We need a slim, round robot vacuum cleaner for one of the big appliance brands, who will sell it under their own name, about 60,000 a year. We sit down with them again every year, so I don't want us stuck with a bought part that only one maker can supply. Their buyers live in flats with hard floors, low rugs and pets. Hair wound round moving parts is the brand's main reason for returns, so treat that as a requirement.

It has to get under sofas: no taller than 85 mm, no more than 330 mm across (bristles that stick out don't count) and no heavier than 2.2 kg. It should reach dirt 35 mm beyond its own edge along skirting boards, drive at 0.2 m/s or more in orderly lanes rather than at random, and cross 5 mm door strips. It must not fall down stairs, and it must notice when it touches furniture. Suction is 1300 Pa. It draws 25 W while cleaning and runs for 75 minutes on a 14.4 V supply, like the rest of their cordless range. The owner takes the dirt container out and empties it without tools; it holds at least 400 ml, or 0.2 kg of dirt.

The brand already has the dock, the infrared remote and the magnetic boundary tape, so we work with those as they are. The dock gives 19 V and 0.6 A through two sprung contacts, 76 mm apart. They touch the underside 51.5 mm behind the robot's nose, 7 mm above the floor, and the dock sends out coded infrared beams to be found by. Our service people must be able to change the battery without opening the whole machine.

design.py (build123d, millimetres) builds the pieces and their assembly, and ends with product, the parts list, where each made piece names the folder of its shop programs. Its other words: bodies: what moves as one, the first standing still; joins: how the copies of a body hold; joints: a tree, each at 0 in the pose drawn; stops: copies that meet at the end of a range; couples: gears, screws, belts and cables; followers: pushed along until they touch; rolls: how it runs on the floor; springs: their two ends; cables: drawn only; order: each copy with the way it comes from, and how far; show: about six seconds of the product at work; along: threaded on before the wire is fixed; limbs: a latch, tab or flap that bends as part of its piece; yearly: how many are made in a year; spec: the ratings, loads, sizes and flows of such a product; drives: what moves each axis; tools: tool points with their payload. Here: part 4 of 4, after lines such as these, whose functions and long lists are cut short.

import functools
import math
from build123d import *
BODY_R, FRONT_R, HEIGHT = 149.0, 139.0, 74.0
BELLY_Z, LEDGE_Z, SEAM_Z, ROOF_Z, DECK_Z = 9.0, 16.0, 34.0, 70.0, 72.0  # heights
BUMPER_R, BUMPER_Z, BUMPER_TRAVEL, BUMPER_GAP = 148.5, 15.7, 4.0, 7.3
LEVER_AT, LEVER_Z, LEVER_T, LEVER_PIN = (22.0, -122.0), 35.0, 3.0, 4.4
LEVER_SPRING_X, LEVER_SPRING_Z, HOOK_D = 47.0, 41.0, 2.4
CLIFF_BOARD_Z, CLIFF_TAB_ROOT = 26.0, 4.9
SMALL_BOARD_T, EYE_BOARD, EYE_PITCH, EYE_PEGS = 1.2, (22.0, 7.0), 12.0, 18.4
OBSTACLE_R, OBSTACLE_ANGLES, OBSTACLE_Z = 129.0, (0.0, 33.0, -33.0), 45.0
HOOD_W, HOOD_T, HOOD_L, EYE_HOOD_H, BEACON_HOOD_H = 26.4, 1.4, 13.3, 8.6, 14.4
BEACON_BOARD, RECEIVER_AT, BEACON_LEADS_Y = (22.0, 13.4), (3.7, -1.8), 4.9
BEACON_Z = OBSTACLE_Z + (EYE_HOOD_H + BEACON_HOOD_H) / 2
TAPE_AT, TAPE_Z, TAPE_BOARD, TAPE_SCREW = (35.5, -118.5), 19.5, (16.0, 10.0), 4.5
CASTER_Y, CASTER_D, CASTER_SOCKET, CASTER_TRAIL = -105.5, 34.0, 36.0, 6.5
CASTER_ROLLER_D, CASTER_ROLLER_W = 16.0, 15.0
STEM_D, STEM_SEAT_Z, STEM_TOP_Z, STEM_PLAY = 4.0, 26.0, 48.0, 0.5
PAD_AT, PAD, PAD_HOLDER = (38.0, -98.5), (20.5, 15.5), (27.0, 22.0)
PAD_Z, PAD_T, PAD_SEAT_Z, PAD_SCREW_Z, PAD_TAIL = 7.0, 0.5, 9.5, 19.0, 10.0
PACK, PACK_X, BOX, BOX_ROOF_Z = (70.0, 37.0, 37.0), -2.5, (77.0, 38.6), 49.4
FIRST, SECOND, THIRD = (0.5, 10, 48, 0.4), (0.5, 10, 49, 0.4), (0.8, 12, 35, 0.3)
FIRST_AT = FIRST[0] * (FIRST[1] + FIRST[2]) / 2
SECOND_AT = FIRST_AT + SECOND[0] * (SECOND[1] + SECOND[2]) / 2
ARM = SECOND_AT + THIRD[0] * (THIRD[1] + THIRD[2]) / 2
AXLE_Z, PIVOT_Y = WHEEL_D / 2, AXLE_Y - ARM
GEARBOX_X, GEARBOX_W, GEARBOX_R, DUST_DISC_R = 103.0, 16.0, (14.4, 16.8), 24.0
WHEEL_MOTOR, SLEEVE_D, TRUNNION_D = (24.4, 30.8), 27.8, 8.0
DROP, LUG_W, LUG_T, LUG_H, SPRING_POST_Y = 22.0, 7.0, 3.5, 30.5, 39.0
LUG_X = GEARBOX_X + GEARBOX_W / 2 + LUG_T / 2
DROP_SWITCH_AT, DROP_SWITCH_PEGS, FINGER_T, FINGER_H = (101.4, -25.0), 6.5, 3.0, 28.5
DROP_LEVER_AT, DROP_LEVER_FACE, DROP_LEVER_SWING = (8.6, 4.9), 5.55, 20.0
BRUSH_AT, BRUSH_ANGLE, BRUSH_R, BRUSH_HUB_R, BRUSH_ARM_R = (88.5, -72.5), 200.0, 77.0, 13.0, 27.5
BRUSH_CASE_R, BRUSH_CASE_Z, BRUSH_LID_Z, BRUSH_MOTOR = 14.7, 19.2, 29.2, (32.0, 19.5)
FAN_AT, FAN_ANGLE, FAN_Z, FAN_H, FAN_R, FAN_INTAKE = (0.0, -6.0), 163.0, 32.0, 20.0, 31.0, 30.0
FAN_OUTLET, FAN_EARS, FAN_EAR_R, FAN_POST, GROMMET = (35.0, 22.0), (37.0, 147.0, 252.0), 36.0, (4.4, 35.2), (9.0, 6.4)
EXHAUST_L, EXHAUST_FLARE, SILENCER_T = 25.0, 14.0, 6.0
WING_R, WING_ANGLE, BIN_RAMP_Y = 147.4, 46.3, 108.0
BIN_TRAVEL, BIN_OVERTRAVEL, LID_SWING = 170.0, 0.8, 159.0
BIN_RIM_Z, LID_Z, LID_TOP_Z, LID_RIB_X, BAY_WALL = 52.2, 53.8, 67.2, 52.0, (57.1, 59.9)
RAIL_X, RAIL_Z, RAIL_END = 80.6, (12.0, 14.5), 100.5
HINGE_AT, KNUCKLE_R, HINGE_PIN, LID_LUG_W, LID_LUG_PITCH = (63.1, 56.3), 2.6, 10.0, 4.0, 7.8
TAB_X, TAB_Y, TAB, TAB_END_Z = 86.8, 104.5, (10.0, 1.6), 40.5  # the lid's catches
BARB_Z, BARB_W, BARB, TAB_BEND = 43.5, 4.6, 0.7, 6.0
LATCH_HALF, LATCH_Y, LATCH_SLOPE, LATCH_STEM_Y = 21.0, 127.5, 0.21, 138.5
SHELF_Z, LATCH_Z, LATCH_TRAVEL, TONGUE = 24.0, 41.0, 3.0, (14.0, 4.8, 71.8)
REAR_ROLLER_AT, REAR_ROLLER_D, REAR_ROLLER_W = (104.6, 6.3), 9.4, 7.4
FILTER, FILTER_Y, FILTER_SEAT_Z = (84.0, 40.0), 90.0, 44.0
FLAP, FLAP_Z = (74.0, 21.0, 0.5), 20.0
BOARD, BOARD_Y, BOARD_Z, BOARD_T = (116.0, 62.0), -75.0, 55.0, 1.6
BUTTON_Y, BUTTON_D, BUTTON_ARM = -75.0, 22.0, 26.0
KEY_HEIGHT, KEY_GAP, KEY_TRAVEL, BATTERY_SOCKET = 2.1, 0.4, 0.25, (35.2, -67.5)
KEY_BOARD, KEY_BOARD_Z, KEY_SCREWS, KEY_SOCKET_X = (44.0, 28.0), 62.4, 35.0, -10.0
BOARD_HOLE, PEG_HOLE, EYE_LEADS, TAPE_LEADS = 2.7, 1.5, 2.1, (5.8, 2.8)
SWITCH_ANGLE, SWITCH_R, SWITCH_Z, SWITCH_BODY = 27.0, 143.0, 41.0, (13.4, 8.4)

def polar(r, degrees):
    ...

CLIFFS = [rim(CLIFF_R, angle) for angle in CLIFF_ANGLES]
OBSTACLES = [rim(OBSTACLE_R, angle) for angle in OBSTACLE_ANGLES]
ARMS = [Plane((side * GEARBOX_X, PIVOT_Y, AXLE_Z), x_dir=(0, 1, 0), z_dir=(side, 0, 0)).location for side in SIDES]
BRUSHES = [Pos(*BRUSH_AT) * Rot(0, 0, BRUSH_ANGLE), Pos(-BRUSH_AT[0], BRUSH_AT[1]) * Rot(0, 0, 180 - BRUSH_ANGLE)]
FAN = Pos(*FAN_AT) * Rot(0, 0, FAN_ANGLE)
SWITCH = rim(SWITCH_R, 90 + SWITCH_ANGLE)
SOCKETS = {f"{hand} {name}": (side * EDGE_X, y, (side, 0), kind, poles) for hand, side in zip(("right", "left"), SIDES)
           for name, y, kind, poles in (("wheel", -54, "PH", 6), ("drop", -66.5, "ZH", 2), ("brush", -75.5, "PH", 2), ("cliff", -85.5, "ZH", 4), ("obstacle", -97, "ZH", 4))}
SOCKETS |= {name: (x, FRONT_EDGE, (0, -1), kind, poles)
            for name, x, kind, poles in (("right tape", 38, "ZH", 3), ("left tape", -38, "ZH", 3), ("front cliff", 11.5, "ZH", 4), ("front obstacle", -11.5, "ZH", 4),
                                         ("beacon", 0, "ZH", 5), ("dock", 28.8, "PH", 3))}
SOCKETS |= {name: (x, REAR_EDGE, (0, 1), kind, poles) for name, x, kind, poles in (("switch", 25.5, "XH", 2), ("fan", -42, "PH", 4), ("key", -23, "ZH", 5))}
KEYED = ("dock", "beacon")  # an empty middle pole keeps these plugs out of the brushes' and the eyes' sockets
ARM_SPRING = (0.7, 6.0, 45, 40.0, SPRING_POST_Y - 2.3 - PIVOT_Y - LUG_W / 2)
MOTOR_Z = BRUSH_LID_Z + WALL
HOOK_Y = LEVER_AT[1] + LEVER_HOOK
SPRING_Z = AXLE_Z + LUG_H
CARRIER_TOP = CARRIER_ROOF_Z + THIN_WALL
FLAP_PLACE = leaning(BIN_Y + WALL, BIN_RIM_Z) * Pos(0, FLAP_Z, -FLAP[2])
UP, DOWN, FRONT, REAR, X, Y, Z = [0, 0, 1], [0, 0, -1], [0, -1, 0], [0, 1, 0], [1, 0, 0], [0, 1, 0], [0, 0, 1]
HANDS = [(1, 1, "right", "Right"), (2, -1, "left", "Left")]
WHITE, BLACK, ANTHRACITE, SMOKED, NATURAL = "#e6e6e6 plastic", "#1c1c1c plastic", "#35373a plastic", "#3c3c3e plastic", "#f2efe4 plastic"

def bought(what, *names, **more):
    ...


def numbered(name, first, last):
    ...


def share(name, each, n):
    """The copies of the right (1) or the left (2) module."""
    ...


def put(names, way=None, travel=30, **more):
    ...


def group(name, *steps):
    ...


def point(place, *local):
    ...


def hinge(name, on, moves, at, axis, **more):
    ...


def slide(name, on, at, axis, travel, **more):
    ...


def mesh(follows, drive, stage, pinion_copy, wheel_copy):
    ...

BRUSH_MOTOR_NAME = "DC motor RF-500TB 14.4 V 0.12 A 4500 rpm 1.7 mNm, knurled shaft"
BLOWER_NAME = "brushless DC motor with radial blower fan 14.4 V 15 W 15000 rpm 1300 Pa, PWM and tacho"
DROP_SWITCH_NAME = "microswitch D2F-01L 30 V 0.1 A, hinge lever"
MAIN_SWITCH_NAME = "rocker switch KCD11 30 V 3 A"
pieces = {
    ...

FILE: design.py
    **bought(BRUSH_MOTOR_NAME, "Brush rotor", material="steel", finish="steel", grams=13),
    **bought(BLOWER_NAME, "Blower", material="PBT-GF30", finish=BLACK, grams=85), **bought(BLOWER_NAME, "Impeller", material="PBT-GF30", finish=NATURAL, grams=25),
    **bought("rubber grommet 9 x 5, bore 4.4, for a 6.4 hole", "Grommet", material="rubber", finish="black rubber", grams=0.2),
    **bought("Li-ion battery pack 4S1P 18650, 14.4 V 2500 mAh, with protection board and NTC thermistor", "Battery", material="PVC", finish="#2a62b8 plastic", grams=195),
    **bought("slotted optical switch ITR9608 3.3 V", "Optical switch", material="PC", finish=BLACK, grams=0.8),
    **bought(DROP_SWITCH_NAME, "Drop switch", material="PBT-GF30", finish=BLACK, grams=0.5), **bought(DROP_SWITCH_NAME, "Drop lever", material="stainless steel", finish="stainless steel", grams=0.1),
    **bought(MAIN_SWITCH_NAME, "Main switch", material="PA6", finish=BLACK, grams=1.6), **bought(MAIN_SWITCH_NAME, "Rocker", material="PA6", finish="red plastic", grams=0.3),
    **bought("pleated HEPA filter 80 x 36 x 8, with pull tab", "Filter", material="paper", finish="white paper", grams=7),
    **bought("tuft of nylon bristles 0.2 x 56", "Tuft", material="PA6", finish="#808080 plastic", grams=0.35, flexible=True),
}

bodies = {
    "frame": ["Chassis-1"],
    "bumper": ["Bumper-1", "Bumper window-1", "Bumper rubber-1", "Bumper strip-1", *numbered("Bumper screw", 1, 6)],
    "caster": ["Caster body-1", "Caster stem-1", "Caster clip-1", "Caster pin-1"], "caster roller": ["Caster roller-1", *numbered("Roller felt", 1, 2)],
    "impeller": ["Impeller-1"], "rocker": ["Rocker-1"],
    "bin": ["Bin body-1", "Flap-1", "Rear pin-1", "Latch spring-1", *numbered("Hinge pin", 1, 2)],
    "lid": ["Bin lid-1", "Lid seal-1", "Mesh frame-1", "Mesh-1", "Sponge-1", "Filter-1", "Filter cover-1", *numbered("Filter seal", 1, 2)],
    "latch": ["Latch-1", "Latch screw-1"], "rear roller": ["Rear roller-1", *numbered("Roller felt", 3, 4)],
}
joins = [
    ["Top cover-1", "Top shell-1", "glue"], ["Button-1", "Top shell-1", "glue"], ["Battery pad-1", "Chassis-1", "glue"], ["Scraper lip-1", "Scraper frame-1", "overmould"],
    ["Bumper window-1", "Bumper-1", "glue"], ["Bumper rubber-1", "Bumper-1", "glue"],
    ["Caster stem-1", "Caster body-1", "press"], ["Caster pin-1", "Caster body-1", "snap"], ["Rear pin-1", "Bin body-1", "snap"],
    ["Exhaust duct-1", "Blower-1", "glue"], ["Silencer-1", "Exhaust duct-1", "press"], ["Fan gasket-1", "Fan duct-1", "glue"], ["Inlet gasket-1", "Chassis-1", "glue"], ["Outlet gasket-1", "Chassis-1", "glue"],
    ["Lid seal-1", "Bin lid-1", "glue"], ["Flap-1", "Bin body-1", "glue"], ["Mesh-1", "Mesh frame-1", "glue"],
    ["Roof seal-1", "Top shell-1", "glue"], ["Duct gasket-1", "Chassis-1", "glue"],
    ["Filter seal-1", "Filter-1", "glue"], ["Filter seal-2", "Filter cover-1", "glue"],
    *[[seal, "Bin lid-1", "press"] for seal in numbered("Filter seal", 1, 2)], ["Filter cover-1", "Bin lid-1", "snap"],  # cover and filter come out by hand
    ["Beacon board-1", "Beacon hood-1", "glue"], *[[f"Eye board-{k + 3}", f"Eye hood-{k}", "glue"] for k in (1, 2, 3)],
    *[join for k in (1, 2, 3) for join in ([f"Cliff holder-{k}", "Chassis-1", "snap"], [f"Eye board-{k}", f"Cliff holder-{k}", "glue"])],
]
joints = [
    slide("bumper", "frame", (0, -BUMPER_R, SEAM_Z), Y, BUMPER_TRAVEL),  # it floats: a knock on one side also skews it and works one lever only
    hinge("caster swivel", "frame", "caster", (0, CASTER_Y, STEM_SEAT_Z), Z),
    hinge("caster roller", "caster", "caster roller", (0, CASTER_Y + CASTER_TRAIL, CASTER_ROLLER_D / 2), X),
    hinge("fan", "frame", "impeller", (*FAN_AT, FAN_Z), Z),
    hinge("rocker", "frame", "rocker", point(SWITCH, 0, -0.1, SWITCH_Z), Z, range=[-22, 0], holds_by=["Main switch-1", "Rocker-1"]),
    slide("bin", "frame", (0, BIN_RAMP_Y, RAIL_Z[1]), Y, BIN_TRAVEL, comes_out=True, after={"latch": LATCH_TRAVEL}),  # it is free after 88 mm; the hand takes the rest
    slide("latch", "bin", (0, LATCH_STEM_Y, SHELF_Z), DOWN, LATCH_TRAVEL),
    hinge("lid", "bin", "lid", (0, *HINGE_AT), X, range=[0, LID_SWING], holds_by=["Bin lid-1", "Bin body-1"],
          after={"latch": LATCH_TRAVEL, "bin": BIN_TRAVEL, "right catch": TAB_BEND, "left catch": TAB_BEND}),
    hinge("rear roller", "bin", "rear roller", (0, *REAR_ROLLER_AT), X),
]
stops = [
    {"joint": "bumper", "at": 0, "between": ["Bumper strip-1", "Chassis-1"]}, {"joint": "bumper", "at": BUMPER_TRAVEL, "between": ["Bumper-1", "Chassis-1"]},
    {"joint": "lid", "at": LID_SWING, "between": ["Bin lid-1", "Bin body-1"]},
    {"joint": "latch", "at": 0, "between": ["Latch screw-1", "Bin body-1"]}, {"joint": "latch", "at": LATCH_TRAVEL, "between": ["Latch-1", "Bin body-1"]},
]
springs = [{"copy": "Latch spring-1", "from": ["bin", [0, LATCH_STEM_Y, SHELF_Z]], "to": ["latch", [0, LATCH_STEM_Y, LATCH_Z - 1]]}]
drives = [{"joint": "fan", "by": ["Blower-1", "Impeller-1"], "rated": 0.007, "peak": 0.014, "speed": 90000}]
couples, followers, modules = [], [], []

for n, side, hand, Hand in HANDS:
    arm, brush, out, inward = ARMS[n - 1], BRUSHES[n - 1], [side, 0, 0], [-side, 0, 0]
    case, cover, carrier, lever = f"{Hand} gear case-1", f"{Hand} gear cover-1", f"{Hand} carrier-1", f"{Hand} lever-1"
    bodies |= {
        f"{hand} arm": [case, cover, f"Wheel motor-{n}", f"Bush-{n}", *share("Gear pin", 2, n), *share("Wheel motor screw", 2, n), *share("Gearbox screw", 4, n)],
        f"{hand} wheel": [f"Tyre-{n}", f"Wheel hub-{n}", f"Axle-{n}", f"Axle gear-{n}", f"Wheel clip-{n}"],
        f"{hand} second gear": [f"Second gear-{n}"], f"{hand} first gear": [f"First gear-{n}"], f"{hand} rotor": [f"Wheel rotor-{n}", f"Pinion-{n}"],
        f"{hand} brush": [f"Brush-{n}", f"Brush gear-{n}", f"Brush screw-{n}", f"Felt washer-{n}", *share("Tuft", 3, n)],
        f"{hand} brush gear": [f"First gear-{n + 2}"], f"{hand} brush rotor": [f"Brush rotor-{n}", f"Pinion-{n + 2}"],
        f"{hand} lever": [lever], f"{hand} drop switch": [f"Drop lever-{n}"],
    }
    joins += [
        [f"Bush-{n}", case, "press"], [f"Pinion-{n}", f"Wheel rotor-{n}", "press"],
        [f"Axle gear-{n}", f"Axle-{n}", "press"], [f"Wheel hub-{n}", f"Axle-{n}", "press"], [f"Tyre-{n}", f"Wheel hub-{n}", "overmould"],
        [f"Pinion-{n + 2}", f"Brush rotor-{n}", "press"], *[[f"Brush-{n}", t, "overmould"] for t in share("Tuft", 3, n)],
        [f"Charging pad-{n}", f"Pad holder-{n}", "glue"], [f"Optical switch-{n}", "Main board-1", "solder"], [f"Hinge pin-{n}", "Bin body-1", "press"],
    ]
    joints += [
        hinge(f"{hand} suspension", "frame", f"{hand} arm", point(arm, 0, 0, 0), [-1, 0, 0], range=[0, DROP], lifted=True, after={f"{hand} brush": 60}),
        *[hinge(f"{hand} {name}", f"{hand} arm", f"{hand} {name}", point(arm, u, 0, z), X)
          for name, u, z in (("wheel", ARM, 0), ("second gear", SECOND_AT, 9), ("first gear", FIRST_AT, 5), ("rotor", 0, 0))],
        *[hinge(f"{hand} {name}", "frame", f"{hand} {name}", point(brush, u, 0, z), Z)
          for name, u, z in (("brush", 0, BRUSH_CASE_Z), ("brush gear", SECOND_AT - FIRST_AT, BRUSH_LID_Z - 4), ("brush rotor", SECOND_AT, MOTOR_Z))],
        hinge(f"{hand} lever", "frame", f"{hand} lever", (side * LEVER_AT[0], LEVER_AT[1], LEVER_Z + 1), [0, 0, side], range=[0, 20]),
        hinge(f"{hand} drop switch", "frame", f"{hand} drop switch", (side * (DROP_SWITCH_AT[0] - DROP_LEVER_AT[0]), DROP_SWITCH_AT[1] - DROP_LEVER_AT[1], CARRIER_TOP + 2.9), [0, 0, side], range=[0, DROP_LEVER_SWING]),
    ]
    stops += [{"joint": f"{hand} suspension", "at": at, "between": [cover, carrier]} for at in (0, DROP)]
    couples += [
        mesh(f"{hand} second gear", f"{hand} wheel", THIRD, f"Second gear-{n}", f"Axle gear-{n}"),
        mesh(f"{hand} first gear", f"{hand} second gear", SECOND, f"First gear-{n}", f"Second gear-{n}"),
        mesh(f"{hand} rotor", f"{hand} first gear", FIRST, f"Pinion-{n}", f"First gear-{n}"),
        mesh(f"{hand} brush gear", f"{hand} brush", SECOND, f"First gear-{n + 2}", f"Brush gear-{n}"),
        mesh(f"{hand} brush rotor", f"{hand} brush gear", FIRST, f"Pinion-{n + 2}", f"First gear-{n + 2}"),
    ]
    followers += [{"joint": f"{hand} lever", "between": [lever, "Bumper-1"], "toward": -1}, {"joint": f"{hand} drop switch", "between": [f"Drop lever-{n}", case], "toward": -1}]
    springs += [
        {"copy": f"Arm spring-{n}", "from": [f"{hand} arm", [side * LUG_X, PIVOT_Y + LUG_W / 2, SPRING_Z]], "to": ["frame", [side * LUG_X, PIVOT_Y + LUG_W / 2 + ARM_SPRING[4], SPRING_Z]]},
        {"copy": f"Lever spring-{n}", "from": [f"{hand} lever", [side * (LEVER_AT[0] + HOOK_D / 2), HOOK_Y, LEVER_SPRING_Z]], "to": ["frame", [side * (LEVER_SPRING_X - HOOK_D / 2), HOOK_Y, LEVER_SPRING_Z]]},
    ]
    drives += [
        {"joint": f"{hand} wheel", "by": [f"Wheel motor-{n}", f"Wheel rotor-{n}"], "rated": 0.12, "peak": 0.5, "speed": 455},  # 2.5 mN m through 68.6 : 1
        {"joint": f"{hand} brush", "by": [f"Brush motor-{n}", f"Brush rotor-{n}"], "rated": 0.03, "peak": 0.12, "speed": 1150},  # 1.7 mN m through 23.5 : 1
    ]
    modules += [
        group(f"{hand} wheel", put(f"Wheel hub-{n}"), put(f"Tyre-{n}", in_place="poured")),  # injected round the hub
        group(f"{hand} module", put(case), put(f"Bush-{n}", out), put(share("Gear pin", 2, n), out), put([f"Wheel motor-{n}", f"Wheel rotor-{n}"], inward, 40),
              put(share("Wheel motor screw", 2, n), out), put(f"Pinion-{n}", out), put(f"First gear-{n}", out), put(f"Second gear-{n}", out), put(f"Axle-{n}", out, 40),
              put(f"Axle gear-{n}", out), put(f"@{hand} wheel", inward, 60), put(f"Wheel clip-{n}", path=[[0, -4.2, 0], [-side * 30, 0, 0]]),
              put(cover, out), put(share("Gearbox screw", 4, n), out)),  # the cover comes last, so that an anvil reaches the axle
        group(f"{hand} brush motor", put(f"Brush lid-{n}"), put([f"Brush motor-{n}", f"Brush rotor-{n}"], UP), put(share("Brush motor screw", 2, n), DOWN), put(f"Pinion-{n + 2}", DOWN)),
        group(f"{hand} brush drive", put(f"Brush case-{n}"), put(f"Brush pin-{n}", UP), put(f"Brush gear-{n}", UP), put(f"First gear-{n + 2}", UP), put(f"@{hand} brush motor", UP)),
        group(f"{hand} brush", put(f"Brush-{n}"), put(share("Tuft", 3, n), in_place="poured")),  # the tufts lie in the mould first
        group(f"{hand} pad", put(f"Pad holder-{n}"), put(f"Charging pad-{n}", DOWN)),
    ]

order = [
    *modules,
    group("roller", put("Caster roller-1"), put("Caster pin-1", X), put("Roller felt-1", X), put("Roller felt-2", [-1, 0, 0])),
    group("exhaust", put("Exhaust duct-1"), put("Silencer-1", (*polar(1, FAN_ANGLE), 0))),
    group("caster", put("Caster body-1"), put("Caster stem-1", UP), put("@roller", DOWN)),
    group("blower", put(["Blower-1", "Impeller-1"]), put(numbered("Grommet", 1, 3), UP), put("@exhaust", (*polar(1, FAN_ANGLE), 0))),
    group("board", put("Main board-1"), put(numbered("Optical switch", 1, 2), DOWN)),
    *[group(f"eye {k}", put(f"Eye hood-{k}"), put(f"Eye board-{k + 3}", (*polar(1, 90 + angle), 0))) for k, angle in enumerate(OBSTACLE_ANGLES, 1)],
    group("beacon", put("Beacon hood-1"), put("Beacon board-1", REAR)),
    group("top", put("Top shell-1"), put("Button-1", DOWN, 45), put("Key board-1", DOWN, 45), put(numbered("Key board screw", 1, 2), DOWN), put("Roof seal-1", DOWN, 45),
          put("Fan duct-1", DOWN, 45), put(numbered("Fan duct screw", 1, 3), DOWN), put("Fan gasket-1", DOWN), put("Top cover-1", UP)),
    group("bumper", put("Bumper-1"), put("Bumper window-1", FRONT, 70), put("Bumper rubber-1", FRONT, 160)),
    group("scraper", put("Scraper frame-1"), put("Scraper lip-1", in_place="poured")),  # injected onto the frame
    group("mesh", put("Mesh frame-1"), put("Mesh-1", UP)),
    group("filter", put("Filter-1"), put("Filter seal-1", UP)), group("filter cover", put("Filter cover-1"), put("Filter seal-2", DOWN)),
    group("lid", put("Bin lid-1"), put("Lid seal-1", DOWN), put("@mesh", UP), put("Sponge-1", UP), put("@filter", UP), put("@filter cover", UP)),
    group("rear roller", put("Rear roller-1"), put("Rear pin-1", X), put("Roller felt-3", X), put("Roller felt-4", [-1, 0, 0])),
    group("bin", put("Bin body-1"), put("Flap-1", path=[[0, 3, 0], [0, 0, 50]]), put("@rear roller", DOWN), put("Latch spring-1", UP, 50), put("Latch-1", UP, 50), put("Latch screw-1", DOWN),
          put("@lid", UP, 40), put("Hinge pin-1", X), put("Hinge pin-2", [-1, 0, 0])),
    put("Chassis-1"),
    put(["@right pad", "@left pad"], DOWN), put(numbered("Pad screw", 1, 2), UP, 70),
    put(numbered("Cliff window", 1, 3), UP, 70), put(numbered("Cliff holder", 1, 3), UP, 70), put(numbered("Eye board", 1, 3), UP, 70),
    put(numbered("Tape board", 1, 2), UP, 70), put(numbered("Tape screw", 1, 2), UP, 70),
    put("@caster", DOWN, 40), put("Caster clip-1", path=[[-8, 0, 0], [0, 0, 40]]),
    put(["@right module", "@left module"], UP, 80), put(["Right carrier-1", "Left carrier-1"], UP, 60), put(numbered("Carrier screw", 1, 8), UP, 60),
    *[put([f"Drop switch-{n}", f"Drop lever-{n}"], UP) for n in (1, 2)], put(numbered("Arm spring", 1, 2), UP), put(numbered("Spring screw", 1, 2), UP),
    put(["@right brush drive", "@left brush drive"], UP, 70), put(numbered("Brush drive screw", 1, 6), UP, 60),
    put("Inlet duct-1", UP, 70), put(numbered("Inlet screw", 1, 2), UP, 70), put("@blower", UP, 60), put(numbered("Blower screw", 1, 3), UP, 60),
    put(["Right lever-1", "Left lever-1"], UP, 50), put(numbered("Lever screw", 1, 2), UP, 50), put(numbered("Lever spring", 1, 2), UP, 50),
    put([f"@eye {k}" for k in (1, 2, 3)], UP, 40), put("@beacon", UP), put(["Main switch-1", "Rocker-1"], UP, 40), put("@board", UP, 40), put(numbered("Board screw", 1, 4), UP),
    put("Duct gasket-1", UP), put(["Inlet gasket-1", "Outlet gasket-1"], REAR, 100), put("@bin", REAR, 100), put("@top", UP, 50), put(numbered("Shell screw", 1, 10), DOWN, 70),
    put("@bumper", FRONT, 170), put("Bumper strip-1", DOWN), put(numbered("Bumper screw", 1, 6), DOWN),
    put("@scraper", DOWN), put(numbered("Scraper screw", 1, 7), DOWN),
    put("Battery pad-1", DOWN, 60), put("Battery-1", DOWN, 60), put("Battery cover-1", DOWN), put(numbered("Cover screw", 1, 2), DOWN),
    put(numbered("Felt washer", 1, 2), DOWN), put(["@right brush", "@left brush"], DOWN), put(numbered("Brush screw", 1, 2), DOWN),
]

# Harness

CORES = ["red rubber", "yellow rubber", "white rubber", "blue rubber", "green rubber"]
SERIES = {"XH": (2.5, 3.1), "PH": (2.0, 2.5), "ZH": (1.5, 1.9)}  # pitch, height over the board


def mouth(socket):
    """A socket's mouth, the way it faces, the step from pole to pole, and its poles."""
    if socket == "battery":
        return Vector(*BATTERY_SOCKET, BOARD_Z - 7), Vector(DOWN), Vector(Y) * SERIES["XH"][0], 3
    x, y, facing, series, poles = SOCKETS[socket]
    pitch, height = SERIES[series]
    return Vector(x, y, BOARD_Z + BOARD_T + height), Vector(facing), Vector(abs(facing[1]), abs(facing[0])) * pitch, poles


def lead(socket, d, start, apart, leaving, way, side=1, body="frame", only=None):
    """The cores of one lead, side by side: from terminals that lie about start, apart from each other, to the plug in a socket of the main board. Side -1 mirrors the way."""
    end, facing, row, poles = mouth(socket)
    apart, leaving, *points = (Vector(side * p[0], p[1], p[2]) for p in (apart, leaving, start, *way))
    points.append(end - facing * 2)
    ways = [leaving, *[(b - a).normalized() + (c - b).normalized() for a, b, c in zip(points, points[1:], points[2:])], -facing]
    ways = [w.normalized() for w in ways]
    steps = [row]
    for w in reversed(ways[1:-1]):
        steps.insert(0, (steps[0] - w * steps[0].dot(w)).normalized() * max(d + 0.3, 0.8 * steps[0].length))
    steps.insert(0, apart * math.copysign(1, apart.dot(steps[0])))
    cores, wired = [], [k - (poles - 1) / 2 for k in range(poles) if socket not in KEYED or k != poles // 2]
    for k in range(len(wired)) if only is None else [only]:
        offs = [(k - (len(wired) - 1) / 2) * (only is None)] * (len(way) + 1) + [wired[k]]
        through = [[body if n == 0 else "frame", [round(v, 2) for v in p + step * off], [round(v, 3) for v in w]]
                   for n, (p, step, off, w) in enumerate(zip(points, steps, offs, ways))]
        cores.append({"d": d, "finish": CORES[k] if k < len(wired) - 1 else "black rubber", "through": through})
    return cores


def eye_lead(socket, place, y, z, leaving, way, side=1):
    along = (place * Pos(EYE_LEADS, 0)).position - place.position
    return lead(socket, 0.7, point(place, 0, y, z), tuple(along), leaving, way, side)


# Rails
#   VM     14.4 V, 1.8 A (3 A with both wheels stalled): battery and its protection board, XH lead, 3 A fuse, main switch on an XH lead
#   DOCK   19 V, 0.6 A: the two pads, two cores in a three-way PH plug, 1 A fuse. A CN3704 charges VM by itself, at 0.5 A to 16.8 V, trickles a flat pack, and watches its thermistor on the battery lead
#   +5V    0.4 A, TPS5430 from VM or DOCK, whichever is higher; it stops at about 12 V, ahead of the pack's protection: buzzer, and the regulator of +3V3
#   +3V3   0.3 A in pulses, AMS1117: controller, gyroscope, encoders, sensors, key board
# Wheel motors: a DRV8870 each, limited to 0.85 A; six-way PH lead, which also carries the Hall encoder. No brake: the bridge shorts the motor.
# Brush motors: an AO3400A each, with flyback diode and shunt; two-way PH lead.
# Blower: VM, PWM and tacho; four-way PH lead.
# Cliff and obstacle eyes: pulses for the emitter, steady 3.3 V for the receiver, and an analogue input each, read lit and dark; four-way ZH leads.
# Dock beacon: a left and a right receiver, an input each; four cores in a five-way ZH plug. Tape sensors: an analogue input each; three-way ZH leads.
# Drop switches: an input each, two-way ZH lead. Bumper: two optical switches on the board. Key, lamp and remote receiver: five-way ZH lead.
# There is no stop button: the main switch cuts every drive off the battery.
CLIFF_LEAD, OBSTACLE_LEAD = (-1, CLIFF_BOARD_Z + SMALL_BOARD_T), (HOOD_T / 2 + SMALL_BOARD_T, OBSTACLE_Z + 1)
PAD_TAIL_X, PAD_TAIL_Z = PAD_AT[0] - (PAD[0] - PAD_T) / 2, PAD_Z + PAD_TAIL
cables = [
    # the battery's lead hangs in a loop, so that the pack comes out of its hatch before it is unplugged
    *lead("battery", 1.3, (PACK_X + PACK[0] / 2, -57, 42), (0, 1.7, 0), (1, 0, -1.2), [(35.2, -55.5, 33), (35.2, -55.8, 22.5), (35.2, -63.5, 14.5), (35.2, -71.2, 22.5), (35.2, -69.5, 35)]),
    *lead("switch", 1.5, point(SWITCH, 0, 15.9, SWITCH_Z), (*polar(5.2, 90 + SWITCH_ANGLE), 0), (*polar(-1, SWITCH_ANGLE), 0), [(104, 56.5, 43), (86, 56.5, 46), (62, 43, 48), (44, 23, 49), (38, -6, 53), (28, -29, 59)]),
    *lead("fan", 1.2, (FAN_AT[0] - 13.9, FAN_AT[1], FAN_Z - 6), (0, 1.5, 0), (-1, 0, 0), [(-30, -5, 27), (-41, -7, 38), (-42.5, -16, 52), (-42, -30, 58.5)]),
    *lead("key", 0.8, (KEY_SOCKET_X, BUTTON_Y + KEY_BOARD[1] / 2 - 2, KEY_BOARD_Z + SMALL_BOARD_T + SERIES["ZH"][1]), (SERIES["ZH"][0], 0, 0), Y,
          [(-10, -50, 65.2), (-12, -37, 63.3), (-24, -24, 63.3), (-33, -6, 63.3), (-44, 7, 63.3), (-57, 2, 63.3), (-55, -13, 63.3), (-42, -21, 63), (-29, -26.5, 60.5), (-23, -37, 58.6)]),  # slack, to lay the top shell aside
    *eye_lead("front cliff", CLIFFS[0], *CLIFF_LEAD, UP, [(1, -128.5, 33.5), (5, -122, 37), (11, -117.5, 45), (11.5, -115, 55)]),
    *eye_lead("front obstacle", OBSTACLES[0], *OBSTACLE_LEAD, Y, [(-3.5, -120.5, 48), (-10, -115, 56)]),
    *eye_lead("beacon", OBSTACLES[0], OBSTACLE_LEAD[0], BEACON_Z + BEACON_LEADS_Y, Y, [(0, -117, 60)]),
    *lead("dock", 1.2, (PAD_TAIL_X, PAD_AT[1], PAD_TAIL_Z), X, UP, [(28.5, -101.5, 25.5), (30, -112.5, 31.5), (30.5, -117.5, 41), (30.5, -117, 53), (30.8, -111.5, 58.6)], only=1),
    *lead("dock", 1.2, (-PAD_TAIL_X, PAD_AT[1], PAD_TAIL_Z), X, UP,
          [(-26.5, -103, 26), (-17, -112.5, 31), (0, -115, 31.5), (17, -114.5, 31), (26.5, -115.5, 33.5), (28, -117, 43), (27.2, -116.5, 53), (26.8, -111.5, 58.6)], only=0),
]
for n, side, hand, _ in HANDS:
    cables += [
        *lead(f"{hand} wheel", 1.0, (GEARBOX_X - WHEEL_MOTOR[1] - 7, PIVOT_Y, AXLE_Z + 8.6), (0, SERIES["ZH"][0], 0), (-1, 0, 0),
              [(55.5, -25.5, 41.5), (53.5, -15, 45), (62, -7.5, 51), (74, -12, 57), (79, -27, 60), (79, -43, 60), (69, -53.3, 59.3)], side, f"{hand} arm"),
        *lead(f"{hand} drop", 0.8, (DROP_SWITCH_AT[0] - DROP_SWITCH_PEGS / 2 - 2.54, DROP_SWITCH_AT[1] + 4.9, CARRIER_TOP + 2.9), (5.08, 0, 0), REAR,
              [(91.5, -13.5, 59.5), (86, -19, 60), (86, -42, 59), (83.5, -59, 58.5), (73, -66.3, 58.5)], side),
        *lead(f"{hand} brush", 0.9, point(BRUSHES[0], SECOND_AT - 11, 0, MOTOR_Z + BRUSH_MOTOR[1] + 2.5), (*polar(10, BRUSH_ANGLE + 90), 0), UP, [(66.6, -76.1, 58.9)], side),
        *lead(f"{hand} tape", 0.8, (TAPE_AT[0] + TAPE_LEADS[0], TAPE_AT[1], TAPE_Z + SMALL_BOARD_T), (0, TAPE_LEADS[1], 0), UP, [(41, -118.5, 44), (39, -114, 55.8)], side),
        *eye_lead(f"{hand} cliff", CLIFFS[1], *CLIFF_LEAD, UP, [(127.5, -38, 39), (124.6, -51, 46), (112, -70, 52), (90, -86, 57), (73, -87, 58.5)], side),
        *eye_lead(f"{hand} obstacle", OBSTACLES[1], *OBSTACLE_LEAD, (*polar(1, 90 + OBSTACLE_ANGLES[1]), 0), [(66.8, -102, 49.5), (65, -98.5, 56.5)], side),
    ]

product = {
    "name": "Robot vacuum cleaner",
    "yearly": 60000,
    "pieces": pieces, "bodies": bodies, "joins": joins, "joints": joints, "stops": stops, "couples": couples, "followers": followers, "springs": springs, "drives": drives,
    "limbs": [
        {"name": "flap", "of": "Flap-1", "box": [[-FLAP[0], -1, -1], [FLAP[0], FLAP[1] - 5, 1]], "at": point(FLAP_PLACE, 0, FLAP[1] - 5, FLAP[2] / 2), "axis": X, "range": [0, 60]},
        *[{"name": f"{hand} catch", "of": "Bin lid-1", "box": [[side * (TAB_X + 1) - 3, TAB_Y - TAB[0], TAB_END_Z - 1], [side * (TAB_X + 1) + 3, TAB_Y + TAB[0], LID_Z - 0.5]],
           "at": [side * (TAB_X + TAB[1] / 2), TAB_Y, LID_Z - 0.5], "axis": [0, -side, 0], "range": [0, TAB_BEND]} for _, side, hand, _ in HANDS],
        {"name": "button", "of": "Button-1", "box": [[-BUTTON_D, 4 - BUTTON_ARM, KEY_BOARD_Z], [BUTTON_D, BUTTON_D, HEIGHT + 1]], "at": [0, BUTTON_Y + 4 - BUTTON_ARM, ROOF_Z - 0.6], "axis": [-1, 0, 0], "range": [0, round(math.degrees((KEY_GAP + KEY_TRAVEL) / (BUTTON_ARM - 4)), 1)]},
    ],
    "rolls": {"along": FRONT, "wheels": [["right wheel", "Tyre-1"], ["left wheel", "Tyre-2"], ["caster roller", "Caster roller-1"]]},
    "tools": [{"on": "Bin body-1", "at": [0, FILTER_Y, 25], "payload_kg": 0.2}],
    "cables": cables, "order": order,
    "show": [
        {"move": {"roll": 450, "right brush": -1440, "left brush": 1440, "fan": 7200}, "seconds": 2.5, "steady": True},
        {"move": {"bumper": BUMPER_TRAVEL}, "seconds": 0.3},
        {"move": {"roll": 300, "bumper": 0, "caster swivel": 180, "right brush": -2160, "left brush": 2160, "fan": 10800}, "seconds": 1.2},
        {"move": {"latch": LATCH_TRAVEL}, "seconds": 0.3},
        {"move": {"bin": 110}, "seconds": 0.9},
        {"move": {"right catch": TAB_BEND, "left catch": TAB_BEND}, "seconds": 0.2},
        {"move": {"lid": 80}, "seconds": 0.8},
    ],
    "spec": {"size": [None, 300, HEIGHT], "grams": 1900, "volts": 14.4, "watts": 25, "run_hours": 1.25,
             "flows": [{"of": "air", "bar": 0.013, "in": [0, 33, BELLY_Z + 3], "out": point(FAN, FAN_OUTLET[0] + EXHAUST_L - SILENCER_T - 2, FAN_OUTLET[1] / 2 - FAN_R, FAN_Z + FAN_H / 2), "open": {"flap": 60}}]},
}
